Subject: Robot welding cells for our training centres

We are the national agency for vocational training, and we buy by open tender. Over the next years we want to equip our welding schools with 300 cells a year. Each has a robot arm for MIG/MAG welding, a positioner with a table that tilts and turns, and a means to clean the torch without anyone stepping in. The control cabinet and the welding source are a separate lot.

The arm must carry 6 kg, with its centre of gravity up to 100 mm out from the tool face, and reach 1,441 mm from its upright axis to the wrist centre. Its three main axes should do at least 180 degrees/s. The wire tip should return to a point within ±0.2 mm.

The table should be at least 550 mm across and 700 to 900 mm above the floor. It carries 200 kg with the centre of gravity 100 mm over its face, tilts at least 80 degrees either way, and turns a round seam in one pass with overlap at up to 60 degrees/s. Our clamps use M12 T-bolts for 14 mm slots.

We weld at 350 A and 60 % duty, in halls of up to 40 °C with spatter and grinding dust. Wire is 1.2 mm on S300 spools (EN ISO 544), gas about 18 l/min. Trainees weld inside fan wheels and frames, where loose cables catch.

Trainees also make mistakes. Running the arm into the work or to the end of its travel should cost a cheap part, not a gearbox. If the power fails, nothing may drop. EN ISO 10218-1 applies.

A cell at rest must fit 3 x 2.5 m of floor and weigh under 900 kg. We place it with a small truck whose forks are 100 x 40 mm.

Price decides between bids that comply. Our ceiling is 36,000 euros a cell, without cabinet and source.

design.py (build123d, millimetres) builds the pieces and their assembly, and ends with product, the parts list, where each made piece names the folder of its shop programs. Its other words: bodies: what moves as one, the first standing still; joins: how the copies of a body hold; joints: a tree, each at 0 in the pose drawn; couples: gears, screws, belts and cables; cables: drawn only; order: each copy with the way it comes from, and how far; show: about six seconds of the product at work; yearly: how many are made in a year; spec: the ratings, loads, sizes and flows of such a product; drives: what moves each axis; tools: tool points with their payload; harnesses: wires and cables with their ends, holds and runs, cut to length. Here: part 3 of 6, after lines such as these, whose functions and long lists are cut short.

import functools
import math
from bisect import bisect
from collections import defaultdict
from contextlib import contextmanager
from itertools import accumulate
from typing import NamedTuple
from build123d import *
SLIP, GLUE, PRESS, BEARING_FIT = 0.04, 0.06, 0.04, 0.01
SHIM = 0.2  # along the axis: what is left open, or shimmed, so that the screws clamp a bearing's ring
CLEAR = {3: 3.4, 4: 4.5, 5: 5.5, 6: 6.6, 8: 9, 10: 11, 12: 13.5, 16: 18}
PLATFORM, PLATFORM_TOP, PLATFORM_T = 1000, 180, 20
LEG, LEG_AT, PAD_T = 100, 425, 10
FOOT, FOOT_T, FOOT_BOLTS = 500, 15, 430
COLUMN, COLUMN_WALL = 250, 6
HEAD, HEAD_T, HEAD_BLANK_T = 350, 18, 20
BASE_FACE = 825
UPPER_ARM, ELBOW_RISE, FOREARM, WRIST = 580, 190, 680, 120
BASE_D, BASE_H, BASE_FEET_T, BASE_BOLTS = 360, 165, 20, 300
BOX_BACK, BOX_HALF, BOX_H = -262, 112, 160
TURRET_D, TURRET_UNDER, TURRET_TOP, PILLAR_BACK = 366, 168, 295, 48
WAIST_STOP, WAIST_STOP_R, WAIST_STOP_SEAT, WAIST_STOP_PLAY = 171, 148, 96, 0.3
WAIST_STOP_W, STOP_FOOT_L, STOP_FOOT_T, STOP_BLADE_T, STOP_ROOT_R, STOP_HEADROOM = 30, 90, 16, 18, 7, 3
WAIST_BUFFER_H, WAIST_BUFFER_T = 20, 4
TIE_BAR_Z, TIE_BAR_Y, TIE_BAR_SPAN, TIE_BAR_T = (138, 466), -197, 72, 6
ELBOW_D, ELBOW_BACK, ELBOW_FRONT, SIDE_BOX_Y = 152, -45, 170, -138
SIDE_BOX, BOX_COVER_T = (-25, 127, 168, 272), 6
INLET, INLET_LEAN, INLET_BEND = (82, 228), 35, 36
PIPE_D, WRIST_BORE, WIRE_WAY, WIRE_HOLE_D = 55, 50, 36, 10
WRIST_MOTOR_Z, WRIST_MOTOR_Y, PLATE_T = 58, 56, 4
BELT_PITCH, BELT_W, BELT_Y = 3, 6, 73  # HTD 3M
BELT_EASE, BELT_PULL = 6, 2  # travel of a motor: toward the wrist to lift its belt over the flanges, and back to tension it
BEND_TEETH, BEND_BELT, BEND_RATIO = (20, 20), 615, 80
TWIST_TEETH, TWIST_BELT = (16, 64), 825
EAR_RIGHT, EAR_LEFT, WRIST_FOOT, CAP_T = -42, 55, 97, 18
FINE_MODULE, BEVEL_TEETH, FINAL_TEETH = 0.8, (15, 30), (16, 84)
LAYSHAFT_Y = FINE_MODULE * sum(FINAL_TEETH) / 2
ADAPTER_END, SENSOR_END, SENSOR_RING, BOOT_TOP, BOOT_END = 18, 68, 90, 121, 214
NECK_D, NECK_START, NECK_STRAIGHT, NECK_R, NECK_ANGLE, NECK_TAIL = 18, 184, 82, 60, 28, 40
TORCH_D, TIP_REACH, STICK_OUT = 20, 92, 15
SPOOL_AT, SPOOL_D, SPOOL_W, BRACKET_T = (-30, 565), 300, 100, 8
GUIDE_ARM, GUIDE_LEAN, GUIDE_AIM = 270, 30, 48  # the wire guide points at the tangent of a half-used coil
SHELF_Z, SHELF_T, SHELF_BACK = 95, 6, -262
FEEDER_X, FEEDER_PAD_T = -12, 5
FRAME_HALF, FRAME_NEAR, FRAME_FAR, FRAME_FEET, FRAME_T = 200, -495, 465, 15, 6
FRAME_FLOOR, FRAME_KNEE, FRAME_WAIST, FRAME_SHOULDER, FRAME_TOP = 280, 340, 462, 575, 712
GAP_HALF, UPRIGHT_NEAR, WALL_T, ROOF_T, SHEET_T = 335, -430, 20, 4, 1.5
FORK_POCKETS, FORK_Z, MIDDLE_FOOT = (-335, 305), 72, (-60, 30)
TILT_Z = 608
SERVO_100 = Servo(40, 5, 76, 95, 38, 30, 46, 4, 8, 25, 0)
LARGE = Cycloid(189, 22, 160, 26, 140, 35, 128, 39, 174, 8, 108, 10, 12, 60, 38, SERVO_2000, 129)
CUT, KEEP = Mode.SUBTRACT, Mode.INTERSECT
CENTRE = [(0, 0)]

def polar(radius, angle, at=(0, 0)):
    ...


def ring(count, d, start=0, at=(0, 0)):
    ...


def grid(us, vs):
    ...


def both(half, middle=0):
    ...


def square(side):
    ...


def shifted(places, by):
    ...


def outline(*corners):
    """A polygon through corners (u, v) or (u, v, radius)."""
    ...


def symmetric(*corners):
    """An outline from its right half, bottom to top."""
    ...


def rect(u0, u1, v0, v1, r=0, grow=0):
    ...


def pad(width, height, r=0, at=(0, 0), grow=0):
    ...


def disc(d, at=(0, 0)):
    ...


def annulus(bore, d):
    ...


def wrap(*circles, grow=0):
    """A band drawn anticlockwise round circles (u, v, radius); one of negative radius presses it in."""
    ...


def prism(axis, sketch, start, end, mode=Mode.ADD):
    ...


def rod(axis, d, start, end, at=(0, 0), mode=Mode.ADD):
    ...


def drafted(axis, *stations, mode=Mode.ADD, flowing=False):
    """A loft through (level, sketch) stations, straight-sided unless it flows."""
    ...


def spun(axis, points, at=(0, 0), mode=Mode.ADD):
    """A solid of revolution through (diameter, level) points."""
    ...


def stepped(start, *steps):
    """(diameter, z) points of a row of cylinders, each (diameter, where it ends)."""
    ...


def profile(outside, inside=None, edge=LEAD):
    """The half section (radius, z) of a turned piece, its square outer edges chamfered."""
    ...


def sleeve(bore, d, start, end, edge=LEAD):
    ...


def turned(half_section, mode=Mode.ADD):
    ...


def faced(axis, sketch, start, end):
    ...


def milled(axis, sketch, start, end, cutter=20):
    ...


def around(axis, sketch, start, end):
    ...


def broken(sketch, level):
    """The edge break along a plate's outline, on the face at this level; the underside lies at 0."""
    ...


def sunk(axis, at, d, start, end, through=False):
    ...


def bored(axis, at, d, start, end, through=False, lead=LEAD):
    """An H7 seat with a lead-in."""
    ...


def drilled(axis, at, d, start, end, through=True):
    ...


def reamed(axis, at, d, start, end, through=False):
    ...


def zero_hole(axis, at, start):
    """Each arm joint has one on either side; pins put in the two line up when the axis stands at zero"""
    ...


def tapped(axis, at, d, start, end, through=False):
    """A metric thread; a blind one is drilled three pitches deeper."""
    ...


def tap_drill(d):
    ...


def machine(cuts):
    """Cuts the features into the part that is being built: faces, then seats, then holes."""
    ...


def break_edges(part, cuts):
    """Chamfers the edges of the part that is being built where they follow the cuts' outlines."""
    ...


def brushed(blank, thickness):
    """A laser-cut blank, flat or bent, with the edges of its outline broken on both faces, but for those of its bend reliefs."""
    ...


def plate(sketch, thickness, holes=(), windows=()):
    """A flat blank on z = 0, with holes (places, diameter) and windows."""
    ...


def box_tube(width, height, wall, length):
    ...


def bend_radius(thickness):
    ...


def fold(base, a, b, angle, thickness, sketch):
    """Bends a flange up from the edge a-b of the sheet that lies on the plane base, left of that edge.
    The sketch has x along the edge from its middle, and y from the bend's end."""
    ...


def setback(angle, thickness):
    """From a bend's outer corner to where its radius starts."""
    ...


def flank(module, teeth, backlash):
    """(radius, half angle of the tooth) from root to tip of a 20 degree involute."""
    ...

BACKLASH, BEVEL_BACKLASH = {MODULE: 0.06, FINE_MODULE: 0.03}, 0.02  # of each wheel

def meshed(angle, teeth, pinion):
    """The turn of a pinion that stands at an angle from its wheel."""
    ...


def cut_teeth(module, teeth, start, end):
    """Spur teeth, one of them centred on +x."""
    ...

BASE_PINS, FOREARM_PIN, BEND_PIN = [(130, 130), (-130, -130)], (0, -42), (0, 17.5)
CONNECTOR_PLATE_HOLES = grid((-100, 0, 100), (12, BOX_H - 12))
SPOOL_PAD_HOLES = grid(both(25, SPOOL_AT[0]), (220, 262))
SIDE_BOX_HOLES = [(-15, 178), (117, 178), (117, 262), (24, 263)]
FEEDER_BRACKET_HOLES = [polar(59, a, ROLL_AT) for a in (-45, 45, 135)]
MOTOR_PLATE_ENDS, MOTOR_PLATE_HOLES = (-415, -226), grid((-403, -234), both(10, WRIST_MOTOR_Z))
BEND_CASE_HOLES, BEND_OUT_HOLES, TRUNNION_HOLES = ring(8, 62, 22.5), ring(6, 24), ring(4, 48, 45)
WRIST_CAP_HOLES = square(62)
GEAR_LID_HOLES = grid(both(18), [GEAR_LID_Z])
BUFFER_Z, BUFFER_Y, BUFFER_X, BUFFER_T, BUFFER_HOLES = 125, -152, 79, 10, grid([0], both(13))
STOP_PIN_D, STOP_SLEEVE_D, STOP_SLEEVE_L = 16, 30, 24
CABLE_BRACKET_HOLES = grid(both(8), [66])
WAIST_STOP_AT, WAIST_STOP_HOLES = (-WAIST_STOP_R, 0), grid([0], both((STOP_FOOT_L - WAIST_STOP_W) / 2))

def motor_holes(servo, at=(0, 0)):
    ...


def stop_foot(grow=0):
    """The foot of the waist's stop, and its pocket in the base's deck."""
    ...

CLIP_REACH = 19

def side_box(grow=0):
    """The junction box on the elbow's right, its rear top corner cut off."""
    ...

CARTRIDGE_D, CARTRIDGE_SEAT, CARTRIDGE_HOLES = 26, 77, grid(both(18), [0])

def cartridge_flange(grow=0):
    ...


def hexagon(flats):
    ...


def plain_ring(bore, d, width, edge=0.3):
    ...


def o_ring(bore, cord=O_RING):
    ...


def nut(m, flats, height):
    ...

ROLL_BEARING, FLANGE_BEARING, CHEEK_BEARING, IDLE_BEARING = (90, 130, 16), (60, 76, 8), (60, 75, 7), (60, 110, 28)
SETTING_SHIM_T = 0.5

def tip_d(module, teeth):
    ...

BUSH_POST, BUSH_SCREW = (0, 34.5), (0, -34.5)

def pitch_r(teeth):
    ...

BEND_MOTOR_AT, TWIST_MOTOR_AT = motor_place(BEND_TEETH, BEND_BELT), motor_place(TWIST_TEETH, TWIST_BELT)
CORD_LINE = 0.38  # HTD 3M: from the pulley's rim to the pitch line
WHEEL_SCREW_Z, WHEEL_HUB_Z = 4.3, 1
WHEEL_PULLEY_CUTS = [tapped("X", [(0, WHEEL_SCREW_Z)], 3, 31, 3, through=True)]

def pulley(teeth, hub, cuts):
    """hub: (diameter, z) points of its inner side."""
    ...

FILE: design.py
def make_twist_pulley():  # dished over the trunnion's nose
    return pulley(TWIST_TEETH[1], stepped(WHEEL_HUB_Z, (12, WHEEL_HUB_Z + 0.6), (30, -1.2)), WHEEL_PULLEY_CUTS)


def belt(teeth, motor_at):  # its teeth are left off
    wheels = (*motor_at, pitch_r(teeth[0]) - CORD_LINE), (0, 0, pitch_r(teeth[1]) - CORD_LINE)
    with BuildPart() as p:
        plate(wrap(*wheels, grow=1.25), BELT_W, windows=[wrap(*wheels, grow=0.02)])
    return p.part


def make_bend_belt():
    return belt(BEND_TEETH, BEND_MOTOR_AT)


def make_twist_belt():
    return belt(TWIST_TEETH, TWIST_MOTOR_AT)


MOTOR_PLATE_CUTS = [tapped("Z", motor_holes(SERVO_100, BEND_MOTOR_AT) + motor_holes(SERVO_100, TWIST_MOTOR_AT), 4, PLATE_T, 0, through=True)]


def make_motor_plate():  # slotted to tension the belt; one shape serves both sides
    with BuildPart() as p:
        plate(rect(*MOTOR_PLATE_ENDS, *both(20.5, WRIST_MOTOR_Z), 6), PLATE_T, [([BEND_MOTOR_AT, TWIST_MOTOR_AT], SERVO_100.pilot + 0.3)],
              [wrap((x - BELT_EASE, z, CLEAR[4] / 2), (x + BELT_PULL, z, CLEAR[4] / 2)) for x, z in MOTOR_PLATE_HOLES])
        machine(MOTOR_PLATE_CUTS)
    return p.part


BEND_SEAT, BEND_CASE_T = 11, 10  # z outward from the right ear
BEND_OUTPUT_CUTS = [tapped("Z", BEND_OUT_HOLES, 4, 0, 10)]


def make_bend_reducer_case():
    with BuildPart() as p:
        turned(profile(stepped(2, (55, BEND_SEAT), (70 - SLIP, BEND_SEAT + BEND_CASE_T)), stepped(2, (44.1, 19), (8.1, BEND_SEAT + BEND_CASE_T))))
        machine([drilled("Z", BEND_CASE_HOLES, CLEAR[3], BEND_SEAT, BEND_SEAT + BEND_CASE_T)])
    return p.part


def make_bend_reducer_output():
    with BuildPart() as p:
        turned(profile(stepped(-3, (14 - SLIP, 0), (44, 14))))
        machine([*BEND_OUTPUT_CUTS, reamed("Z", [BEND_PIN], 4, 0, 6)])
    return p.part


def make_bend_reducer_input():
    with BuildPart() as p:
        turned(profile(stepped(14.2, (43, 18.9), (8, 39))))
        prism("Z", rect(3.5, 10, -5, 5), 22, 39, CUT)
    return p.part


TRUNNION_L, TRUNNION_NOSE, PINION_SEAT, PINION_BEARINGS = 12, BELT_Y + WHEEL_HUB_Z - EAR_LEFT, 22 - BEARING_FIT, (-1, 12)
# The pilot has play, so that the cheek's bearing places the trunnion before it is screwed tight.
TRUNNION = profile(stepped(-2, (32 - 3 * SLIP, 0), (CHEEK_BEARING[0] + BEARING_FIT, TRUNNION_L), (64, TRUNNION_L + 2), (28, TRUNNION_NOSE)),
                   stepped(-2, (PINION_SEAT, PINION_BEARINGS[0] + 7), (19, PINION_BEARINGS[1]), (PINION_SEAT, TRUNNION_NOSE)), 0.3)
TRUNNION_CUTS = [sunk("Z", TRUNNION_HOLES, 8, 14, 9), drilled("Z", TRUNNION_HOLES, CLEAR[4], 9, 0)]
EAR_PLUG = profile(stepped(0, (32 - GLUE, 2.2)), edge=0.3)
LAY_D, LAY_TOP, LAY_FOOT, FINAL_FROM, FINAL_TO, RING_BORE = 10, 16, 80, 83, 93, 56
LAY_END, LAY_END_D = 6, 8 + PRESS / 2
LAYSHAFT = profile(stepped(LAY_END, (LAY_END_D, LAY_TOP), (LAY_D + BEARING_FIT, LAY_FOOT), (tip_d(FINE_MODULE, FINAL_TEETH[0]), FINAL_TO)), edge=0.3)
LAY_PIN_Z, LAY_PIN_D, LAY_PIN_L, LAY_TURN = 12, 3, 12, meshed(270, *FINAL_TEETH[::-1])
LAYSHAFT_CUTS = [drilled("X", [(0, LAY_PIN_Z)], LAY_PIN_D, 4.2, -4.2)]
LAY_SEAT, LAY_BEARING_W, CARTRIDGE_FIT = 22 - BEARING_FIT, 6, CARTRIDGE_D - BEARING_FIT
# Shims under the cartridge's flange and behind the bevel pinion set the bevel gears' mesh.
CARTRIDGE = profile(stepped(LAY_TOP, (CARTRIDGE_FIT, CARTRIDGE_SEAT), (48, LAY_FOOT)),
                    stepped(LAY_TOP, (LAY_SEAT, LAY_TOP + LAY_BEARING_W), (19, LAY_FOOT - LAY_BEARING_W), (LAY_SEAT, LAY_FOOT)), 0.3)
CARTRIDGE_CUTS = [around("Z", cartridge_flange(), LAY_FOOT, CARTRIDGE_SEAT - 0.5), drilled("Z", CARTRIDGE_HOLES, CLEAR[3], LAY_FOOT, CARTRIDGE_SEAT)]
RING_GEAR = profile(stepped(FINAL_FROM, (tip_d(FINE_MODULE, FINAL_TEETH[1]), FINAL_TO), (64.5, WRIST_FOOT - 2)), stepped(FINAL_FROM, (RING_BORE, WRIST_FOOT - 2)), 0.3)
TOOL_HOLES, TOOL_PIN, FLANGE_BEARING_Z = ring(8, 56, 22.5), [(28, 0)], (WRIST_FOOT - 2, WRIST_FOOT + 6)
FLANGE_TOP, RING_SEAT, FELT_T = LAY_FOOT + 0.5, RING_BORE + 2 * PRESS, 4
TOOL_FLANGE = profile(stepped(FLANGE_TOP, (RING_SEAT, FLANGE_BEARING_Z[0]), (FLANGE_BEARING[0] + BEARING_FIT, FLANGE_BEARING_Z[1]),
                              (65, WRIST - 5), (62 - SLIP, WRIST)),
                      stepped(FLANGE_TOP, (WRIST_BORE, WRIST)), 0.3)  # hollow-wrist torch flange: bore 50, boss 62 x 5, 8 x M4 on 56
TOOL_FLANGE_CUTS = [tapped("Z", TOOL_HOLES, 4, WRIST, WRIST - 8), reamed("Z", TOOL_PIN, 4, WRIST, WRIST - 6.5)]


def make_wrist_trunnion():
    with BuildPart() as p:
        turned(TRUNNION)
        machine(TRUNNION_CUTS)
    return p.part


def make_ear_plug():
    with BuildPart() as p:
        turned(EAR_PLUG)
    return p.part


def bevel_gear(teeth, mate, hub):
    """Straight bevel teeth round an apex at the origin; hub: (diameter, z) points behind them."""
    cone, reach = math.atan2(teeth, mate), FINE_MODULE * math.hypot(teeth, mate) / 2
    virtual, inner = teeth / math.cos(cone), 0.7
    along, up = Vector(math.sin(cone), 0, math.cos(cone)), Vector(math.cos(cone), 0, -math.sin(cone))
    side = [(x - FINE_MODULE * virtual / 2, y) for x, y in dict.fromkeys(polar(r, a) for r, a in flank(FINE_MODULE, virtual, BEVEL_BACKLASH))]
    side[0] = (side[0][0] - 0.3, side[0][1])
    heel = [along * reach + up * h + Vector(0, s * w, 0) for s in (-1, 1) for h, w in side[::-s]]
    tooth = Solid.make_loft([Wire.make_polygon([q * f for q in heel]) for f in (inner, 1)], ruled=True)
    root = along * reach - up * 1.25 * FINE_MODULE
    spun("Z", [(2 * root.X * f, root.Z * f) for f in (inner - 0.03, 1.02)] + hub)
    add([Rot(Z=360 * k / teeth) * tooth for k in range(teeth)])


def make_bevel_pinion():
    with BuildPart() as p:
        bevel_gear(*BEVEL_TEETH, stepped(13.2, (11, EAR_LEFT + PINION_BEARINGS[0] - LAYSHAFT_Y - SHIM), (8, 41)))
        prism("Z", rect(3.5, 5, -3, 3), 35, 41, CUT)
    return p.part


def make_bevel_wheel():
    with BuildPart() as p:
        bevel_gear(*BEVEL_TEETH[::-1], [(22, 8.5), (14, 8.5), (14, LAY_TOP)])
        rod("Z", 8, 0, LAY_TOP, mode=CUT)
        with Locations(Pos(Z=LAY_PIN_Z) * Rot(Z=LAY_TURN) * Rot(Y=90)):
            Cylinder(LAY_PIN_D / 2, 16, mode=CUT)
    return p.part


def spring_pin(d, length):  # ISO 8752; free, it is 0.4 larger than its hole
    with BuildPart() as p:
        turned(sleeve(0.6 * d, d + 2 * PRESS, 0, length, 0.2))
        prism("Z", rect(0, d, -0.15, 0.15), 0, length, CUT)
    return p.part


def make_bevel_pin():
    return spring_pin(LAY_PIN_D, LAY_PIN_L)


def make_scissor_pin():
    return spring_pin(4, 10)


def make_felt_ring():  # shuts the ring gear's room from the cable bore
    return plain_ring(RING_BORE - 1, 63, FELT_T, 0)


def make_layshaft():
    with BuildPart() as p:
        turned(LAYSHAFT)
        machine(LAYSHAFT_CUTS)
        cut_teeth(FINE_MODULE, FINAL_TEETH[0], LAY_FOOT, FINAL_TO)
    return p.part


def make_layshaft_cartridge():
    with BuildPart() as p:
        turned(CARTRIDGE)
        machine(CARTRIDGE_CUTS)
    return p.part


def make_ring_gear():
    with BuildPart() as p:
        turned(RING_GEAR)
        cut_teeth(FINE_MODULE, FINAL_TEETH[1], FINAL_FROM, FINAL_TO)
    return p.part


def make_tool_flange():
    with BuildPart() as p:
        turned(TOOL_FLANGE)
        machine(TOOL_FLANGE_CUTS)
    return p.part


def wrist_cap_outline():
    return rect(-52, 52, -52, 60, 34)


CAP_SEAT = 12
WRIST_CAP_CUTS = [bored("Z", CENTRE, 76, 0, 6 + SHIM), sunk("Z", CENTRE, 72, 6 + SHIM, CAP_T, through=True), drilled("Z", WRIST_CAP_HOLES, CLEAR[4], 0, CAP_T),
                  bored("Z", CENTRE, 75, CAP_T, CAP_SEAT), zero_hole("X", (0, CAP_T / 2), -52)]


def make_wrist_cap():
    with BuildPart() as p:
        plate(wrist_cap_outline(), CAP_T)
        machine(WRIST_CAP_CUTS)
    return p.part


GEAR_LID, GEAR_LID_T = (44, 24, 6), 8
GEAR_LID_CUTS = [drilled("Z", [(x, 0) for x, _ in GEAR_LID_HOLES], CLEAR[3], GEAR_LID_T, 0)]


def make_gear_lid():
    with BuildPart() as p:
        plate(pad(*GEAR_LID), GEAR_LID_T)
        machine(GEAR_LID_CUTS)
    return p.part


# ---------------------------------------------------------------- torch: z from the tool flange toward the wire's tip

SENSOR_HOLES = ring(4, 71)
TORCH_FLANGE = profile(stepped(-4, (79, ADAPTER_END), (44 - SLIP, ADAPTER_END + 3)), stepped(-4, (62, 0), (38, ADAPTER_END + 3)))
TORCH_FLANGE_CUTS = [sunk("Z", TOOL_HOLES, 8, ADAPTER_END, 10), drilled("Z", TOOL_HOLES, CLEAR[4], 10, 0), tapped("Z", SENSOR_HOLES, 4, ADAPTER_END, ADAPTER_END - 10),
                     reamed("Z", TOOL_PIN, 4, 0, 5.5), zero_hole("X", (0, 0), 39.5)]


def make_torch_flange():
    with BuildPart() as p:
        turned(TORCH_FLANGE)
        machine(TORCH_FLANGE_CUTS)
    return p.part


# Only the sensor's housing and lid are screwed to the flange. A spring holds the neck holder's plate against the lid;
# in a collision the holder tips up to 7 degrees on that plate's rim and opens the stop loop.
SENSOR_FLOOR, HOLDER_PLATE, HOLDER_WAIST, HOLDER_FOOT, HOLDER_BORE = 40, SENSOR_END - 8, SENSOR_RING + 6, BOOT_TOP + 12, 34
SENSOR_D, PORT_SIZE, PORT_ANGLE = 82, (28, 14, 3), 225  # behind a rubber cap, the torch cable's lead is plugged to the sensor's switch
SENSOR_PORT = Plane((*polar(SENSOR_D / 2, PORT_ANGLE), 30), x_dir=(*polar(1, PORT_ANGLE + 90), 0), z_dir=(*polar(1, PORT_ANGLE), 0))
PLUG_D, PLUG_L, PLUG_SEAT, CLAMP_D, CLAMP_FROM = 22, 64, 150, 42, HOLDER_FOOT + 2
NOSE_D, NOSE_FROM, SHANK_FROM, SHANK_TO, SHANK_PIN_Z = 12, 153, 163, 200, 178
NECK_RING, NECK_GROOVE = (9.5, 1.5), (156, 158)  # bore and cord of the O ring, and its groove
PINCH_SEAT, HOLDER_PINCH, PLUG_PINCH, NECK_PINCH = 5, (HOLDER_BORE / 2 + 6, 108), (PLUG_D / 2 + 3.5, 141), (PLUG_D / 2 + 3.5, 172)


def pinch(at):
    """The hole of an M5 screw across a slit."""
    return [sunk("Y", [at], 9, 32, PINCH_SEAT), drilled("Y", [at], CLEAR[5], PINCH_SEAT, 0), tapped("Y", [at], 5, -0.75, -14)]


def slit(start, end, *reliefs):
    """A slit along +x; saw cuts across at the levels in reliefs free the jaw."""
    prism("Z", rect(0, 40, -0.75, 0.75), start, end, CUT)
    for z in reliefs:
        prism("Z", rect(-8, 40, 0, 40), z - 0.5, z + 0.5, CUT)


def make_collision_sensor():
    with BuildPart() as p:
        turned(profile(stepped(ADAPTER_END, (SENSOR_D, SENSOR_END)), stepped(ADAPTER_END, (44, ADAPTER_END + 4), (38, SENSOR_FLOOR), (58, SENSOR_END - 2), (56.04, SENSOR_END))))
        machine([drilled("Z", SENSOR_HOLES, CLEAR[4], ADAPTER_END, SENSOR_END)])
        extrude(SENSOR_PORT * pad(*PORT_SIZE), amount=-30, mode=CUT)
    return p.part


def make_sensor_cap():
    with BuildPart() as p:
        extrude(SENSOR_PORT * pad(*PORT_SIZE, grow=0.2), amount=-12)
        turned(sleeve(SENSOR_D - 6, SENSOR_D, ADAPTER_END, SENSOR_END), KEEP)
    return p.part


def make_sensor_lid():
    with BuildPart() as p:
        turned(sleeve(52, 81, SENSOR_END, SENSOR_RING, 1))
        machine([drilled("Z", SENSOR_HOLES, CLEAR[4], SENSOR_END, SENSOR_RING)])
    return p.part


def make_sensor_spring():
    return plain_ring(42, 52, HOLDER_PLATE - SENSOR_FLOOR, 0)


def make_neck_holder():
    with BuildPart() as p:
        turned(profile(stepped(HOLDER_PLATE, (56, SENSOR_END), (44, HOLDER_WAIST), (62, BOOT_TOP), (54, HOLDER_FOOT)), stepped(HOLDER_PLATE, (HOLDER_BORE, HOLDER_FOOT))))
        prism("Z", (disc(70) - hexagon(58)).face(), HOLDER_WAIST, BOOT_TOP, CUT)
        slit(HOLDER_WAIST, HOLDER_FOOT)
        machine(pinch(HOLDER_PINCH))
    return p.part


def make_holder_insulator():
    with BuildPart() as p:
        turned(profile(stepped(HOLDER_PLATE, (HOLDER_BORE, HOLDER_FOOT), (50, CLAMP_FROM)), stepped(HOLDER_PLATE, (28, CLAMP_FROM))))
    return p.part


NECK_CLAMP_CUTS = pinch(PLUG_PINCH) + pinch(NECK_PINCH)


def make_neck_clamp():
    """Two split jaws pass the current from the cable's plug to the neck's shank."""
    with BuildPart() as p:
        turned(profile([*stepped(HOLDER_WAIST, (28 + PRESS, CLAMP_FROM), (CLAMP_D, 178)), *stepped(190, (33, BOOT_END - 4))],
                       [*stepped(HOLDER_WAIST, (PLUG_D, PLUG_SEAT), (6, NOSE_FROM - 0.5), (NOSE_D, SHANK_FROM - 2)), (NOSE_D + 1.5, SHANK_FROM),
                        *stepped(SHANK_FROM, (PLUG_D, BOOT_END - 4))]))
        slit(CLAMP_FROM, PLUG_SEAT - 3, CLAMP_FROM + 0.5, PLUG_SEAT - 3)
        slit(SHANK_FROM + 2, BOOT_END, SHANK_FROM + 2)
        prism("Z", rect(-PLUG_D / 2 - 3, 0, -2.01, 2.01), SHANK_PIN_Z - 3, BOOT_END, CUT)  # keyway for the shank's pin
        machine(NECK_CLAMP_CUTS)
    return p.part


PLUG_GROOVE = 1.2  # for the O ring in its nose that seals the gas


def make_torch_plug():
    with BuildPart() as p:
        turned(sleeve(6, PLUG_D - SLIP, 0, PLUG_L))
        prism("Z", annulus(NECK_RING[0], NECK_RING[0] + 4), 0, PLUG_GROOVE, CUT)
    return p.part


NECK_SHANK = profile(stepped(NOSE_FROM, (NOSE_D - 2 * SLIP, SHANK_FROM), (PLUG_D - SLIP, SHANK_TO)))
NECK_SHANK_CUTS = [bored("Z", CENTRE, NECK_D + 0.1, SHANK_TO, NECK_START), drilled("Z", CENTRE, 6, NECK_START, NOSE_FROM),
                   reamed("X", [(0, SHANK_PIN_Z)], 4, -PLUG_D / 2, 6 - PLUG_D / 2)]


def make_neck_shank():
    with BuildPart() as p:
        turned(NECK_SHANK)
        prism("Z", annulus(NECK_RING[0], PLUG_D), *NECK_GROOVE, CUT)
        machine(NECK_SHANK_CUTS)
    return p.part


def make_neck_o_ring():
    return o_ring(*NECK_RING)


BOOT_INSIDE = [(52.5, BOOT_TOP), (52.5, BOOT_TOP + 12), (51, BOOT_TOP + 34), (40, BOOT_END - 22), (32, BOOT_END - 16), (32, BOOT_END - 4),
               (21, BOOT_END - 4), (21, BOOT_END)]
BOOT_OUTSIDE = [(60, BOOT_TOP), (59, BOOT_TOP + 30), *((57 - 3.4 * k + rise, BOOT_TOP + 34 + 10 * k + step) for k in range(4) for rise, step in ((-1, 0), (1, 5))),
                (40, BOOT_END - 14), (40, BOOT_END - 2), (36, BOOT_END)]


def make_boot():
    with BuildPart() as p:
        turned(profile(BOOT_OUTSIDE, BOOT_INSIDE, 0))
    return p.part


NECK_WALL, NECK_THREAD = 3.5, (12, 1, 15)  # diameter, pitch and depth of the thread for the tip holder
NECK_END = Pos(-NECK_R, 0, NECK_START + NECK_STRAIGHT) * Rot(Y=-NECK_ANGLE) * Pos(NECK_R, 0, NECK_TAIL)


def bent_tube(bore, d, start):
    section = annulus(bore, d)
    prism("Z", section, start, NECK_START + NECK_STRAIGHT)
    revolve(Pos(Z=NECK_START + NECK_STRAIGHT) * section, Axis((-NECK_R, 0, NECK_START + NECK_STRAIGHT), (0, -1, 0)), NECK_ANGLE)
    extrude(NECK_END * section, amount=-NECK_TAIL)


def make_torch_neck():
    with BuildPart() as p:
        bent_tube(NECK_D - 2 * NECK_WALL, NECK_D, NECK_START)
        extrude(NECK_END * disc(NECK_THREAD[0]), amount=-NECK_THREAD[2], mode=CUT)
    return p.part


def make_neck_sleeve():
    with BuildPart() as p:
        bent_tube(NECK_D, TORCH_D, BOOT_END - 4)
    return p.part


# Neck, tip holder and contact tip are live; sleeve and insulator keep all that the work can touch dead.
# The tip holder wears: it is screwed into the neck by two flats on its collar, whose face carries the current.
TIP_L, TIP_THREAD, TIP_RECESS = 28, 8, 2  # contact tip M6 x 28, its thread included
HOLDER_END, NOZZLE_FROM, NOZZLE_THREAD = TIP_REACH - TIP_RECESS - TIP_L + TIP_THREAD, 24, 16
HOLDER_STUD, HOLDER_COLLAR, HOLDER_D, HOLDER_RELIEF = -12, 6, 10.5, (10.5, -2.5, 0)
HOLDER_THREADS = [(12, 1, NOZZLE_FROM - 2, HOLDER_COLLAR + 3), (*NECK_THREAD[:2], HOLDER_STUD, -2)]  # diameter, pitch, from, to
GAS_HOLE_D, GAS_HOLES = 2.2, {"X": (45, 53), "Y": (49,)}  # six outlets, 23 mm2: 13 m/s at 18 l/min
TIP_HOLDER = profile(stepped(HOLDER_STUD, (NECK_THREAD[0], 0), (15, HOLDER_COLLAR), (12, NOZZLE_FROM - 2), (HOLDER_D, HOLDER_END)))
HOLDER_FLATS = around("Z", pad(13, 18), -0.5, HOLDER_COLLAR + 0.5)
TIP_HOLDER_CUTS = [drilled("Z", CENTRE, 6, HOLDER_STUD, 47, through=False), drilled("Z", CENTRE, tap_drill(6), HOLDER_END, 47),
                   *(drilled(axis, grid([0], levels), GAS_HOLE_D, HOLDER_D / 2, -HOLDER_D / 2) for axis, levels in GAS_HOLES.items()),
                   tapped("Z", CENTRE, 6, HOLDER_END, HOLDER_END - TIP_THREAD - 3, through=True)]
GAS_NOZZLE = profile([(TORCH_D, NOZZLE_FROM), (TORCH_D, TIP_REACH - 22), (16, TIP_REACH)], stepped(NOZZLE_FROM, (14, TIP_REACH - 16), (13, TIP_REACH)), 0.3)
GAS_NOZZLE_CUTS = [tapped("Z", CENTRE, 16, NOZZLE_FROM, NOZZLE_FROM + NOZZLE_THREAD + 4)]


def make_tip_holder():
    with BuildPart() as p:
        turned(TIP_HOLDER)
        prism("Z", annulus(HOLDER_RELIEF[0], NECK_D), *HOLDER_RELIEF[1:], CUT)
        machine([HOLDER_FLATS, *TIP_HOLDER_CUTS])
    return p.part


def make_nozzle_insulator():
    with BuildPart() as p:
        turned(profile(stepped(0, (TORCH_D, NOZZLE_FROM), (16, NOZZLE_FROM + NOZZLE_THREAD)),
                       stepped(0, (15.2, HOLDER_COLLAR + 4), (12, NOZZLE_FROM - 1), (HOLDER_D + 0.2, NOZZLE_FROM + NOZZLE_THREAD)), 0.3))
    return p.part


def make_gas_nozzle():
    with BuildPart() as p:
        turned(GAS_NOZZLE)
        machine(GAS_NOZZLE_CUTS)
    return p.part


def make_contact_tip():
    nose = TIP_L - TIP_THREAD
    with BuildPart() as p:
        turned(profile([*stepped(-TIP_THREAD, (6, 0), (8, nose - 7)), (4, nose)], stepped(-TIP_THREAD, (1.4, nose)), 0.3))
    return p.part


# ---------------------------------------------------------------- wire feeder and spool

FEEDER_HOLES = grid((-212, -108), both(42))
FEEDER_FOOT, FEEDER_FOOT_T = (-225, -95, -52, 52, 8), 6
# The feeder is at welding potential. It stands on a laminate pad, and its screws pass through collar bushes
BUSH_D, BUSH_COLLAR = 9, 3
WIRE_LINE, FEED_ROLL_D = ELBOW_RISE - SHELF_Z - FEEDER_PAD_T, 40
FEED_ROLL_AT = (-160, WIRE_LINE - FEED_ROLL_D / 2 - 0.2)  # the wire lies in the roll's groove
FEEDER_IN, FEEDER_OUT, FEEDER_STUD = -264, -84, (-100, 0)
SOCKET_FLOOR, SOCKET_L, SOCKET_PINCH = 12, 32, (PLUG_D / 2 + 3.5, 24)
GUIDE_BORE, NIPPLE_Z, NIPPLE_END, SHELL_D = 1.5, 7, -32, CLAMP_D + 6
FEED_SOCKET = (FEED_ROLL_AT[0], 100, FEED_ROLL_AT[1] + 46)
FEEDER_TOP = 125
FEED_MOTOR_HOLES, FEEDER_KNOB_AT = ring(2, 66, 0, FEED_ROLL_AT), (-231, 0)
FEEDER_CUTS = [drilled("Z", FEEDER_HOLES, BUSH_D + 0.2, FEEDER_FOOT_T, 0), drilled("Y", FEED_MOTOR_HOLES, CLEAR[6], 8, 22),
               tapped("Z", [FEEDER_STUD], 10, FEEDER_TOP, FEEDER_TOP - 16), tapped("Z", [FEEDER_KNOB_AT], 6, FEEDER_TOP, FEEDER_TOP - 16),
               tapped("X", [(0, WIRE_LINE)], 16, FEEDER_OUT, FEEDER_OUT - 20)]
FEED_MOTOR_CUTS = [tapped("Y", FEED_MOTOR_HOLES, 6, 22, 36)]


def make_feeder_bracket():
    front, rise = ELBOW_BACK - setback(90, SHELF_T), ELBOW_RISE - SHELF_Z - bend_radius(SHELF_T)
    with BuildSketch() as upright:
        add(outline((-58, 0), (58, 0), (58, rise + 58, 18), (-58, rise + 58, 18)))
        with Locations((0, rise)):
            Circle(PIPE_D / 2 + 2, mode=CUT)
        add(wrap((0, rise, CLEAR[6] / 2), (0, rise + BUSH_SCREW[1], CLEAR[6] / 2)), mode=CUT)
        with Locations(*((-y, z - ELBOW_RISE + rise) for y, z in FEEDER_BRACKET_HOLES)):
            Circle(CLEAR[6] / 2, mode=CUT)
    with BuildPart() as p:
        plate(outline((SHELF_BACK, -58, 14), (front, -58), (front, 58), (SHELF_BACK, 58, 14)), SHELF_T, [(shifted(FEEDER_HOLES, (FEEDER_X, 0)), CLEAR[6])])
        fold(Plane.XY, (front, -58), (front, 58), 90, SHELF_T, upright.face())
    return p.part


FEEDER_PAD_CUTS = [drilled("Z", FEEDER_HOLES, BUSH_D + 0.2, FEEDER_PAD_T, 0)]


def feeder_pad_outline():
    return rect(*FEEDER_FOOT, grow=5)


def make_feeder_pad():
    with BuildPart() as p:
        plate(feeder_pad_outline(), FEEDER_PAD_T)
        machine(FEEDER_PAD_CUTS)
    return p.part


def make_collar_bush():
    foot = -FEEDER_FOOT_T - FEEDER_PAD_T + 1
    with BuildPart() as p:
        turned(profile(stepped(foot, (BUSH_D, 0), (18, BUSH_COLLAR)), stepped(foot, (6.3, BUSH_COLLAR)), 0.3))
    return p.part


def make_feeder():
    with BuildPart() as p:
        plate(rect(*FEEDER_FOOT), FEEDER_FOOT_T)
        prism("Y", rect(-238, FEEDER_OUT, 5, FEEDER_TOP, 8), -20, 22)
        prism("Y", rect(-205, -120, 42, 140, 8), -21, 8, CUT)
        rod("X", 18, -237, FEEDER_IN, (0, WIRE_LINE))  # wire inlet
        rod("Y", 30, -6, 9, (FEED_ROLL_AT[0], WIRE_LINE + 15.6))  # pressure roll
        prism("Y", wrap((-128, 128, 6), (-160, 130, 8), (-218, 130, 6)), -12, 14)  # its lever
        prism("Y", rect(-278, -237, 8, 40, 4), -44, -6)  # gas valve and control socket
        rod("Y", FEED_ROLL_D + 0.6, 7, 22, FEED_ROLL_AT, CUT)
        for start, end in ((FEEDER_IN, -204), (-121, FEEDER_OUT)):
            rod("X", 2, start, end, (0, WIRE_LINE), CUT)  # the wire's way
        machine(FEEDER_CUTS)
    return p.part


def make_feeder_socket():
    """The torch cable's plug is pushed in through the guide pipe, and clamped from above. Gas enters by the nipple, ahead of a close wire guide."""
    with BuildPart() as p:
        turned(profile(stepped(-16, (16, 0), (CLAMP_D, SOCKET_L)), [(4, -16), *stepped(-13, (GUIDE_BORE, 3), (6, SOCKET_FLOOR), (PLUG_D, SOCKET_L))]))
        rod("X", 10, 1 - CLAMP_D / 2, NIPPLE_END, (0, NIPPLE_Z))
        rod("X", 4, 0, NIPPLE_END, (0, NIPPLE_Z), CUT)
        slit(SOCKET_FLOOR + 4, SOCKET_L, SOCKET_FLOOR + 4)
        machine(pinch(SOCKET_PINCH))
    return p.part


def make_feeder_socket_shell():
    with BuildPart() as p:
        turned(profile(stepped(0.5, (SHELL_D, SOCKET_L + 1.5)), stepped(0.5, (CLAMP_D, SOCKET_L), (PLUG_D + 2, SOCKET_L + 1.5))))
        rod("X", 10, 0, NIPPLE_END, (0, NIPPLE_Z), CUT)
        machine(pinch(SOCKET_PINCH)[:1])
    return p.part


LUG_ANGLE = -45


def make_terminal_cap():
    """Pushed over the bolt's head, it covers the welding cable's lug"""
    with BuildPart() as p:
        plate(wrap((0, 0, 16), (36, 0, 14)), 19)
        prism("Z", wrap((0, 0, 14), (36, 0, 12)), 0, 17, CUT)
        prism("Z", rect(34, 60, -20, 20), 0, 19, CUT)
        prism("Z", annulus(18, 22), 3, 17)
    return p.part


def make_feeder_motor():
    with BuildPart() as p:
        spun("Y", [(96, 22), (96, 34), (78, 36), (78, 118), (70, 124), (44, 124), (44, 140)], FEED_ROLL_AT)
        rod("Y", 10.05, 22, 100, FEED_ROLL_AT, CUT)
        rod("Z", 16, FEED_SOCKET[2] - 12, FEED_SOCKET[2], FEED_SOCKET[:2])
        machine(FEED_MOTOR_CUTS)
    return p.part


def make_feed_roll():
    with BuildPart() as p:
        spun("Y", [(20, -18), (20, -6), (FEED_ROLL_D, -6), (FEED_ROLL_D, -0.7), (FEED_ROLL_D - 1, 0), (FEED_ROLL_D, 0.7), (FEED_ROLL_D, 7.9), (10, 7.9), (10, 99.9)],
             FEED_ROLL_AT)
    return p.part


def make_feeder_knob():
    with BuildPart() as p:
        spun("Z", [(6, -12), (6, 0), (9, 0), (9, 24), (18, 24), (20, 58), (14, 62)])
    return p.part


SPINDLE_HOLES = ring(3, 50, 90)
GUIDE_W, GUIDE_RISE, SPOOL_FROM, SPINDLE_END = 62, 78, 28, 147
GUIDE_AT, GUIDE_MOUTH = polar(GUIDE_ARM, GUIDE_LEAN), 30
# EN ISO 544 S300: bore 50.5 to 53, width 100 to 103, and a hole of 10 for the drive pin at radius 44.5
SPOOL_HUB_D, SPOOL_BORE, SPOOL_THREAD, SPOOL_NUT_T, DRIVE_PIN = 50, 51, 48, 12, (44.5, 0)


def spool_bracket_blank():
    """x and y as seen from the robot's left, from the spool's axis."""
    foot, arm = SPOOL_PAD_HOLES[0][1] - 16 - SPOOL_AT[1], polar(-setback(90, BRACKET_T), GUIDE_AIM, GUIDE_AT)
    hinge = [polar(GUIDE_W / 2, GUIDE_AIM + a, arm) for a in (-90, 90)]
    low, high = (polar(-3, GUIDE_AIM, end) for end in hinge)  # the arm runs square into the bend
    slope = math.tan(math.radians(GUIDE_LEAN))
    with BuildSketch() as tab:
        add(outline((-GUIDE_W / 2, 0), (GUIDE_W / 2, 0), (GUIDE_W / 2, GUIDE_RISE + 2, 8), (-GUIDE_W / 2, GUIDE_RISE + 2, 8)))
        with Locations((0, GUIDE_RISE - setback(90, BRACKET_T))):
            Circle(8.2, mode=CUT)
    with BuildPart() as p:
        plate(outline((-40, foot, 8), (40, foot, 8), (40, low[1] - (low[0] - 40) * slope, 10), (*low, 10), *hinge, (*high, 10),
                      (high[0] - (high[1] - 44) / slope, 44, 10), (-40, 44, 10)),
              BRACKET_T, [(SPINDLE_HOLES, CLEAR[6]), ([(SPOOL_AT[0] - x, z - SPOOL_AT[1]) for x, z in SPOOL_PAD_HOLES], CLEAR[8])])
        fold(Plane.XY, *hinge, 90, BRACKET_T, tab.face())
    return p.part


def make_spool_bracket():
    return brushed(spool_bracket_blank(), BRACKET_T)


SPINDLE_CUTS = [tapped("Z", SPINDLE_HOLES, 6, BRACKET_T, SPOOL_FROM - 6, through=True), tapped("Z", CENTRE, 8, SPINDLE_END, SPINDLE_END - 22)]


def make_spool_spindle():
    with BuildPart() as p:
        turned(profile(stepped(BRACKET_T, (70, SPOOL_FROM - 6), (30, SPINDLE_END - 4), (44, SPINDLE_END))))
        machine(SPINDLE_CUTS)
    return p.part


def make_spool_hub():
    with BuildPart() as p:
        turned(profile(stepped(SPOOL_FROM - 6, (110, SPOOL_FROM), (SPOOL_HUB_D, SPOOL_FROM + SPOOL_W - 4), (SPOOL_THREAD, SPINDLE_END - 4)),
                       stepped(SPOOL_FROM - 6, (30.1, SPINDLE_END - 4))))
        spun("Z", [(9, SPOOL_FROM), (9, SPOOL_FROM + 12), (6, SPOOL_FROM + 15)], DRIVE_PIN)
    return p.part


def make_spool_nut():
    return plain_ring(SPOOL_THREAD, 84, SPOOL_NUT_T)


def make_spool():  # EN ISO 544 S300
    with BuildPart() as p:
        turned(profile(stepped(0, (SPOOL_D, 4), (120, SPOOL_W - 4), (SPOOL_D, SPOOL_W)), stepped(0, (SPOOL_BORE, SPOOL_W))))
        rod("Z", 10, 0, SPOOL_W, DRIVE_PIN, CUT)
    return p.part


COIL_D, WIRE_D = 150, 1.2


def make_wire_coil():
    return plain_ring(120, COIL_D, SPOOL_W - 8, 0)


SPOOL_COVER_D, SPOOL_COVER_DEPTH, SPOOL_COVER_WALL = 328, 120, 1.5


def spool_cover_form(grow=0):
    """The half section of the cover's inside, z = 0 at its rim."""
    return outline((0, 0), (SPOOL_COVER_D / 2 + grow, 0), (SPOOL_COVER_D / 2 - 6 + grow, SPOOL_COVER_DEPTH + grow, 10 + grow), (0, SPOOL_COVER_DEPTH + grow))

# The window clears the wire from a full coil to an empty one and across its width; open to the rim, it passes over the threaded wire
WINDOW_W, WINDOW_TO, WINDOW_ANGLE = 90, GUIDE_RISE + 40 - SPINDLE_END + SPOOL_COVER_DEPTH, 11
SPOOL_COVER_CUTS = [drilled("Z", CENTRE, CLEAR[8], SPOOL_COVER_DEPTH + SPOOL_COVER_WALL, SPOOL_COVER_DEPTH),
                    milled("X", rect(*both(WINDOW_W / 2), -12, WINDOW_TO, 10), SPOOL_COVER_D / 2 + 2, SPOOL_COVER_D / 2 - 13, 12)]


def make_spool_cover():
    with BuildPart() as p:
        revolve(Plane.XZ * spool_cover_form(SPOOL_COVER_WALL), Axis.Z)
        revolve(Plane.XZ * spool_cover_form(), Axis.Z, mode=CUT)
        machine(SPOOL_COVER_CUTS)
    return p.part


def make_cover_knob():
    with BuildPart() as p:
        turned(profile(stepped(-20, (8, 0), (30, 6), (44, 18))))
        machine([sunk("Z", ring(8, 50), 12, 6, 18)])
    return p.part


# ---------------------------------------------------------------- cable fittings, buffers and plates of the arm

BUNDLE_D, WELD_BUNDLE_D, TIE_POST_L = 20, 24, 60


def grommet(bore, hole, collar, depth, height):
    """Its shank is 4 % larger than the hole."""
    with BuildPart() as p:
        turned(profile([(1.04 * hole, -depth), (1.04 * hole, 0), (collar, 0), (collar, height / 2), (bore + 6, height)], stepped(-depth, (bore, height)), 1))
    return p.part


def make_harness_grommet():
    return grommet(BUNDLE_D, 32, 44, 10, 14)


def make_weld_grommet():
    return grommet(WELD_BUNDLE_D, 32, 44, 10, 14)


def make_entry_grommet():
    return grommet(10, 22, 30, 6, 10)


def make_conduit_socket():
    """The wire is live back to the coil: this guide insulates it from the bracket, and its bell mouth stands well clear of it."""
    bell = [(12, -GUIDE_MOUTH), (8, 2.5 - GUIDE_MOUTH), (5.5, 6 - GUIDE_MOUTH), (4, 12 - GUIDE_MOUTH)]
    with BuildPart() as p:
        turned(profile(stepped(-GUIDE_MOUTH, (14, -18), (16, 0), (26, 6), (18, 6 + GUARD_GRIP)), [*bell, (4, 6 + GUARD_GRIP)]))
    return p.part


def make_conduit_nut():
    return nut(16, 22, 6)


GUARD_L, GUARD_GRIP = 110, 16


def make_conduit_guard():
    with BuildPart() as p:
        turned(profile([(24, 0), (24, 40), (16, GUARD_L)], stepped(0, (17.6, GUARD_GRIP), (12, GUARD_L))))
    return p.part


def make_cable_gland():
    with BuildPart() as p:
        spun("Z", [(32, -10), (32, 9), (36, 9), (36, 27), (29, 34)])
        prism("Z", hexagon(36), 0, 5)
        rod("Z", 20, -10, 34, mode=CUT)
    return p.part


def make_gland_nut():
    return nut(32, 41, 6)


CLIP_T = 1.5


def loop_clip(bore):  # DIN 3016
    centre = (CLIP_REACH, bore / 2 + CLIP_T)
    with BuildPart() as p:
        rod("Y", bore + 2 * CLIP_T - 0.2, -7, 7, centre)
        plate(rect(-7, CLIP_REACH, -6.5, 6.5, 3), 2, [(CENTRE, CLEAR[5])])
        rod("Y", bore, -8, 8, centre, CUT)
    return p.part


def make_cable_clip():
    return loop_clip(BUNDLE_D)


def make_weld_clip():
    return loop_clip(WELD_BUNDLE_D)


def make_tie_post():
    with BuildPart() as p:
        prism("Z", hexagon(8), 0, TIE_POST_L)
        rod("Z", 5, 0, -10)
    return p.part


BOARD_POST_L = 20
BOARD_POST_CUTS = [tapped("Z", CENTRE, 3, BOARD_POST_L, BOARD_POST_L - 6)]


def make_board_post():
    with BuildPart() as p:
        prism("Z", hexagon(5.5), 0, BOARD_POST_L)
        rod("Z", 3, 0, -PLATE_T)
        machine(BOARD_POST_CUTS)
    return p.part


TIE_BAR_CUTS = [tapped("Z", [(-CLIP_REACH, 0)], 5, TIE_BAR_T, 0, through=True), drilled("Z", grid(both(TIE_BAR_SPAN / 2), [0]), CLEAR[5], TIE_BAR_T, 0)]


def make_tie_bar():
    with BuildPart() as p:
        plate(pad(TIE_BAR_SPAN + 16, 16, 5), TIE_BAR_T)
        machine(TIE_BAR_CUTS)
    return p.part


CABLE_BRACKET_Y, CABLE_BRACKET_H, CABLE_BRACKET_ANGLE = 42, 104, 80


def make_cable_bracket():  # holds the harness over the waist tube
    edge, rise = CABLE_BRACKET_Y, CABLE_BRACKET_H
    with BuildPart() as p:
        plate(outline((-15, edge), (15, edge), (15, 74, 4), (-15, 74, 4)), PLATE_T, [(CABLE_BRACKET_HOLES, CLEAR[4])])
        fold(Plane.XY, (-15, edge), (15, edge), CABLE_BRACKET_ANGLE, PLATE_T, outline((-15, 0), (15, 0), (9, rise, 4), (-9, rise, 4)))
    return p.part


INLET_ANGLE = 270 - INLET_LEAN
INLET_HOLES = [polar(22, INLET_ANGLE + a, INLET) for a in (-100, 100)]
BOX_COVER_CUTS = [tapped("Z", INLET_HOLES, 4, BOX_COVER_T, 0, through=True), drilled("Z", SIDE_BOX_HOLES, CLEAR[4], BOX_COVER_T, 0)]


def make_box_cover():
    with BuildPart() as p:
        plate(side_box(), BOX_COVER_T, [([INLET], BUNDLE_D + 10)])
        machine(BOX_COVER_CUTS)
    return p.part


def make_conduit_elbow():
    section = Pos(Z=4) * Face(Wire.make_circle(BUNDLE_D / 2 + 6), [Wire.make_circle(BUNDLE_D / 2)])
    with BuildPart() as p:
        plate(disc(54), 4, [(CENTRE, BUNDLE_D), ([polar(22, a) for a in (-100, 100)], CLEAR[4])])
        revolve(section, Axis((INLET_BEND, 0, 4), (0, 1, 0)), 90)
        extrude(Pos(INLET_BEND, 0, INLET_BEND + 4) * Rot(Y=90) * Pos(Z=-4) * section, amount=14, dir=(1, 0, 0))
    return p.part


WAIST_STOP_H = TURRET_UNDER - STOP_HEADROOM - WAIST_STOP_SEAT
WAIST_STOP_SIDE = symmetric((STOP_FOOT_L / 2, 0), (STOP_FOOT_L / 2, STOP_FOOT_T), (STOP_BLADE_T / 2, STOP_FOOT_T, STOP_ROOT_R), (STOP_BLADE_T / 2, WAIST_STOP_H))
WAIST_STOP_CUTS = [around("Z", stop_foot(), 0, STOP_FOOT_T + 0.5), drilled("Z", WAIST_STOP_HOLES, CLEAR[10], 0, STOP_FOOT_T)]
WAIST_STOP_EDGES = [broken(stop_foot(), 0)]


def waist_stop_blank():
    with BuildPart() as p:
        prism("X", WAIST_STOP_SIDE, *both(WAIST_STOP_W / 2))
    return p.part


def make_waist_stop():
    """Its blade bears the drive's peak torque. In a crash it bends over and takes the arm's energy: it stays soft, and is then replaced"""
    with BuildPart() as p:
        add(waist_stop_blank())
        machine(WAIST_STOP_CUTS)
        break_edges(p, WAIST_STOP_EDGES)
    return p.part


WAIST_BUFFER_R = 1


def make_waist_buffer():
    """Polyurethane of 95 Shore A, bonded to the blade with a two-part polyurethane glue"""
    with BuildPart() as p:
        plate(pad(WAIST_STOP_W, WAIST_BUFFER_H, WAIST_BUFFER_R), WAIST_BUFFER_T)
    return p.part


def make_arm_buffer():
    with BuildPart() as p:
        plate(pad(22, 46, 9), BUFFER_T, [(BUFFER_HOLES, CLEAR[5])])
        machine([sunk("Z", BUFFER_HOLES, 10, BUFFER_T, 4)])
    return p.part


def make_stop_sleeve():
    return plain_ring(STOP_PIN_D - 0.4, STOP_SLEEVE_D, STOP_SLEEVE_L, 1)


class Connector(NamedTuple):
    """A heavy-duty panel housing of EN 175301-801 with its hood."""
    at: tuple
    span: float  # between its screws
    height: float

    @property
    def holes(self):
        return grid(both(16), both(self.span / 2))

    @property
    def gland(self):
        return -self.span / 2 - 10, self.height - 24


# Power comes in by size 24 B and the encoders by size 6 B, so neither plug enters the other's socket
POWER, SIGNAL, HOUSING_FLANGE = Connector((-62, 80), 130, 92), Connector((-12, 66), 70, 76), 4.5
WELD_SOCKET_AT, GAS_PORT_AT, EARTH_AT = (34, 44), (72, 42), (-14, 124)
BOARD, BOARD_AT, BOARD_T, BOARD_R, BOARD_HOLE_D = (72, 68), (50, 101), 1.6, 2, 3.2
BOARD_HOLES = grid(both(BOARD[0] / 2 - 4), both(BOARD[1] / 2 - 4))
CELL_HOLDER_HOLES = [(23.25, 23), (-23.25, 11)]  # AA holder, Keystone 2460; it faces the hatch
HATCH_AT, HATCH_HOLES = (BOARD_AT[0], BOARD_AT[1] + 17), grid([0], both(18))


CONNECTOR_PLATE_CUTS = [tapped("Z", [h for size in (POWER, SIGNAL) for h in shifted(size.holes, size.at)] + shifted(HATCH_HOLES, HATCH_AT), 4, PLATE_T, 0, through=True),
                        tapped("Z", shifted(BOARD_HOLES, BOARD_AT), 3, PLATE_T, 0, through=True)]


def make_connector_plate():
    with BuildPart() as p:
        plate(rect(-110, 110, 2, BOX_H - 3, 6), PLATE_T, [(CONNECTOR_PLATE_HOLES, CLEAR[5]), ([GAS_PORT_AT], 14.4), ([EARTH_AT], CLEAR[6])],
              [*(pad(35, size.span - 18, 2, size.at) for size in (POWER, SIGNAL)), pad(58, 22, 5, HATCH_AT), Pos(*WELD_SOCKET_AT) * shell_spigot(0.2)])
        machine(CONNECTOR_PLATE_CUTS)
    return p.part


def make_cell_hatch():
    with BuildPart() as p:
        plate(pad(74, 50, 5), PLATE_T, [(HATCH_HOLES, CLEAR[4])])
    return p.part


def make_encoder_board():
    with BuildPart() as p:
        plate(pad(*BOARD, BOARD_R), BOARD_T, [(BOARD_HOLES, BOARD_HOLE_D), (CELL_HOLDER_HOLES, 2.65)])
    return p.part


def panel_socket(size):
    """With its plug."""
    length, top = size.span - 10, size.height
    with BuildPart() as p:
        plate(pad(43, size.span + 10, 4), HOUSING_FLANGE, [(size.holes, CLEAR[4])])
        prism("Z", pad(42, length, 5), HOUSING_FLANGE, 28)
        prism("Z", pad(34, size.span - 19, 2), 0, -8)
        prism("X", wrap((0, 14, 6), (length / 2 - 4.5, 22, 4), (length / 2 - 4.5, 32, 4), (0, 36, 6)), -23, 23)  # locking lever
        drafted("Z", (28, pad(43, length, 5)), (top - 6, pad(40, length - 4, 5)), (top, pad(32, length - 14, 5)))
        rod("Y", 23, 0, size.gland[0], (0, size.gland[1]))
    return p.part


def make_power_socket():
    return panel_socket(POWER)


def make_encoder_socket():
    return panel_socket(SIGNAL)


# The welding socket's brass stem and nut touch only its two insulating shells, which nest through the panel; a flat keeps them from turning
STEM_D, SHELL_SPIGOT, SHELL_FLANGE, SHELL_T = 24, 30, 40, 5
WELD_TERMINAL = -22 - SHELL_T
WELD_SOCKET_CUTS = [tapped("X", [(0, WELD_TERMINAL)], 10, 4, -12, through=True)]


def shell_spigot(grow=0):
    return (disc(SHELL_SPIGOT + 2 * grow) & rect(-20, 20, -20, SHELL_SPIGOT / 2 - 1.5 + grow)).face()


def make_weld_socket():
    """With its plug; the cable's lug is bolted to the flat behind the panel."""
    with BuildPart() as p:
        spun("Z", [*stepped(WELD_TERMINAL - 11, (STEM_D, SHELL_T), (28, 12)), (26, 44), (19, 56)])
        prism("Z", hexagon(30), SHELL_T, 10)
        prism("Z", rect(4, 20, -20, 20), WELD_TERMINAL + 11, WELD_TERMINAL - 12, CUT)
        machine(WELD_SOCKET_CUTS)
    return p.part


def make_front_shell():
    with BuildPart() as p:
        turned(profile(stepped(0, (SHELL_FLANGE, 13)), edge=1))
        prism("Z", shell_spigot(), 0, -PLATE_T - 2)
        prism("Z", hexagon(30), SHELL_T, 13, CUT)
        rod("Z", STEM_D, SHELL_T, -PLATE_T - 2, mode=CUT)
    return p.part


def make_rear_shell():
    with BuildPart() as p:
        turned(profile(stepped(0, (SHELL_FLANGE, SHELL_T)), stepped(0, (SHELL_SPIGOT + 0.4, 2.5), (STEM_D + 0.4, SHELL_T))))
    return p.part


def make_weld_socket_nut():
    return nut(24, 30, 6)


def make_gas_port():
    with BuildPart() as p:
        prism("Z", hexagon(22), 0, 16)
        rod("Z", 14, 0, -18)
        rod("Z", 4, -18, 16, mode=CUT)
        rod("Z", 8, 2, 16, mode=CUT)  # push-in socket for hose 8
    return p.part


def make_gas_port_nut():
    return nut(14, 19, 6)


# ---------------------------------------------------------------- platform and pedestal

LEG_L, BEAM, BEAM_L = PLATFORM_TOP - PLATFORM_T - PAD_T, (100, 50), 960
COLUMN_L = BASE_FACE - HEAD_T - PLATFORM_TOP - FOOT_T
PLATFORM_CUTS = [tapped("Z", square(FOOT_BOLTS), 16, PLATFORM_T, 0, through=True)]
# The head is faced, tapped and reamed when the pedestal is welded; its middle, where it is clamped, stays as rolled and clears the base's floor.
HEAD_ISLAND, HEAD_CLAMP_HOLES = 200, drilled("Z", square(140), 8, HEAD_BLANK_T, 0)
HEAD_FACES = [faced("Z", Rot(Z=a) * rect(HEAD_ISLAND / 2, HEAD / 2 + 20, *both(HEAD / 2 + 20)), HEAD_BLANK_T, HEAD_T) for a in range(0, 360, 90)]
HEAD_CUTS = [tapped("Z", square(BASE_BOLTS), 16, HEAD_T, 0, through=True), reamed("Z", BASE_PINS, 10, HEAD_T, HEAD_T - 11)]
TUBE_WALL, COLUMN_VENT = 5, 100
HEAD_OUTLINE = pad(HEAD, HEAD, 20)
HEAD_EDGES = [broken(HEAD_OUTLINE, z) for z in (0, HEAD_T)]


def platform_plate_blank():
    with BuildPart() as p:
        plate(pad(PLATFORM, PLATFORM, 5), PLATFORM_T)
    return p.part


def make_platform_plate():
    with BuildPart() as p:
        add(brushed(platform_plate_blank(), PLATFORM_T))
        machine(PLATFORM_CUTS)
    return p.part


def make_platform_leg():
    with BuildPart() as p:
        box_tube(LEG, LEG, TUBE_WALL, LEG_L)
    return p.part


def make_platform_beam():
    with BuildPart() as p:
        box_tube(*BEAM, TUBE_WALL, BEAM_L)
    return p.part


def make_leg_pad():
    with BuildPart() as p:
        plate(rect(-LEG, LEG / 2 + 5, *both(LEG / 2 + 5), 8), PAD_T, [([(-LEG / 2 - 26, 0), (0, 0)], CLEAR[16])])  # anchor and drain holes
    return p.part


def pedestal_foot_blank():
    with BuildPart() as p:
        plate(pad(FOOT, FOOT, 5), FOOT_T, [(square(FOOT_BOLTS), CLEAR[16]), (CENTRE, COLUMN_VENT)])
    return p.part


def make_pedestal_foot():
    return brushed(pedestal_foot_blank(), FOOT_T)


def make_pedestal_column():
    with BuildPart() as p:
        box_tube(COLUMN, COLUMN, COLUMN_WALL, COLUMN_L)
    return p.part


def pedestal_head_blank():
    with BuildPart() as p:
        plate(HEAD_OUTLINE, HEAD_BLANK_T, [(CENTRE, COLUMN_VENT)])
    return p.part


def make_pedestal_head():
    with BuildPart() as p:
        add(pedestal_head_blank())
        machine([HEAD_CLAMP_HOLES, *HEAD_FACES, *HEAD_CUTS])
        break_edges(p, HEAD_EDGES)
    return p.part


# ---------------------------------------------------------------- positioner frame

INSIDE_HALF, ROOF_ANGLE = FRAME_HALF - FRAME_T, 56
ROOF_SLOPE = math.tan(math.radians(ROOF_ANGLE))
RIDGE_HALF = FRAME_HALF - (FRAME_TOP - FRAME_SHOULDER) / ROOF_SLOPE
EAVES = FRAME_SHOULDER - ROOF_T * math.cos(math.radians(ROOF_ANGLE))
FORK_TUBE, TILT_AT = (130, 60), (0, TILT_Z)
MOTOR_FLANGE_HOLES, IDLE_HOUSING_HOLES, IDLE_TRUNNION_HOLES = ring(4, LARGE.case_circle, 33.75), ring(4, 148, 45), ring(6, 90)
ENTRY_AT, RETURN_AT = (-103, 190), (117, 197)
ENTRY_HOLES, RETURN_HOLES, ENTRY_GLANDS = grid(both(75), both(47)), grid(both(38), [0]), [(-40, 0), (32, 0)]
TONGUE_HOLES = grid((-152, 0, 152), [314])
LUG_T, LUG_W, LUG_HOLES = 6, 24, grid(both(55), [0])


def frame_side_blank():
    with BuildPart() as p:
        plate(outline((FRAME_NEAR, FRAME_FEET), (MIDDLE_FOOT[0], FRAME_FEET), (MIDDLE_FOOT[0], 0), (MIDDLE_FOOT[1], 0), (MIDDLE_FOOT[1], FRAME_FEET),
                      (FRAME_FAR, FRAME_FEET), (FRAME_FAR, EAVES), (GAP_HALF, EAVES), (GAP_HALF, FRAME_FLOOR, 3), (-GAP_HALF, FRAME_FLOOR, 3),
                      (-GAP_HALF, EAVES), (UPRIGHT_NEAR, EAVES), (UPRIGHT_NEAR, FRAME_WAIST), (FRAME_NEAR, FRAME_KNEE)), FRAME_T,
              windows=[pad(*FORK_TUBE, 2 * TUBE_WALL, (y, FORK_Z), -TUBE_WALL) for y in FORK_POCKETS])
    return p.part


def make_frame_side():
    return brushed(frame_side_blank(), FRAME_T)


def gable(foot, play=0):
    """An upright's wall, between the sides and under the roof."""
    half, ridge, top = INSIDE_HALF - play, RIDGE_HALF - setback(ROOF_ANGLE, ROOF_T) / 2 - play, FRAME_TOP - ROOF_T - play
    return symmetric((half, foot + play), (half, top - (half - ridge) * ROOF_SLOPE), (ridge, top, ROOF_T))


WALL_FOOT, WALL_POSTS, WALL_EARTH = FRAME_FLOOR - FRAME_T, grid(both(35), [420]), (-140, 365)
IDLE_SPIGOT, IDLE_SETTING = 124, 3  # the idle housing shifts to where the cradle's trunnion stands, and the bearing floats in it
# Frame and cradle are too long to be bored in line after welding. The two plates that seat the tilt reducer are therefore not welded:
# they are machined alone and screwed to the weldments, on shims that aim the axis at the idle bearing
BULKHEAD_Y, BULKHEAD_T, WALL_PLAY, WALL_SKIM = GAP_HALF + WALL_T + SETTING_SHIM_T, 10, 0.5, 1
BULKHEAD_HOLES, CLEAT_HOLES = grid(both(125), (465, 520, 610)), grid((125, 165), (595, 686))
TILT_ZERO, TILT_STOP_R, TILT_STOP = (125, 562), 160, 90.5  # a pin through the zero holes masters the axis; the stop's sleeves meet at 90.5
WALL_STOP = polar(TILT_STOP_R, 270, TILT_AT)
CRADLE_STOPS = [polar(TILT_STOP_R, a, TILT_AT) for a in both(TILT_STOP + 2 * math.degrees(math.asin(STOP_SLEEVE_D / 2 / TILT_STOP_R)), 270)]
WALL_JIG_HOLES = drilled("Z", grid(both(160), (400, 560)), 8, WALL_T, 0)  # hold the wall on the mill
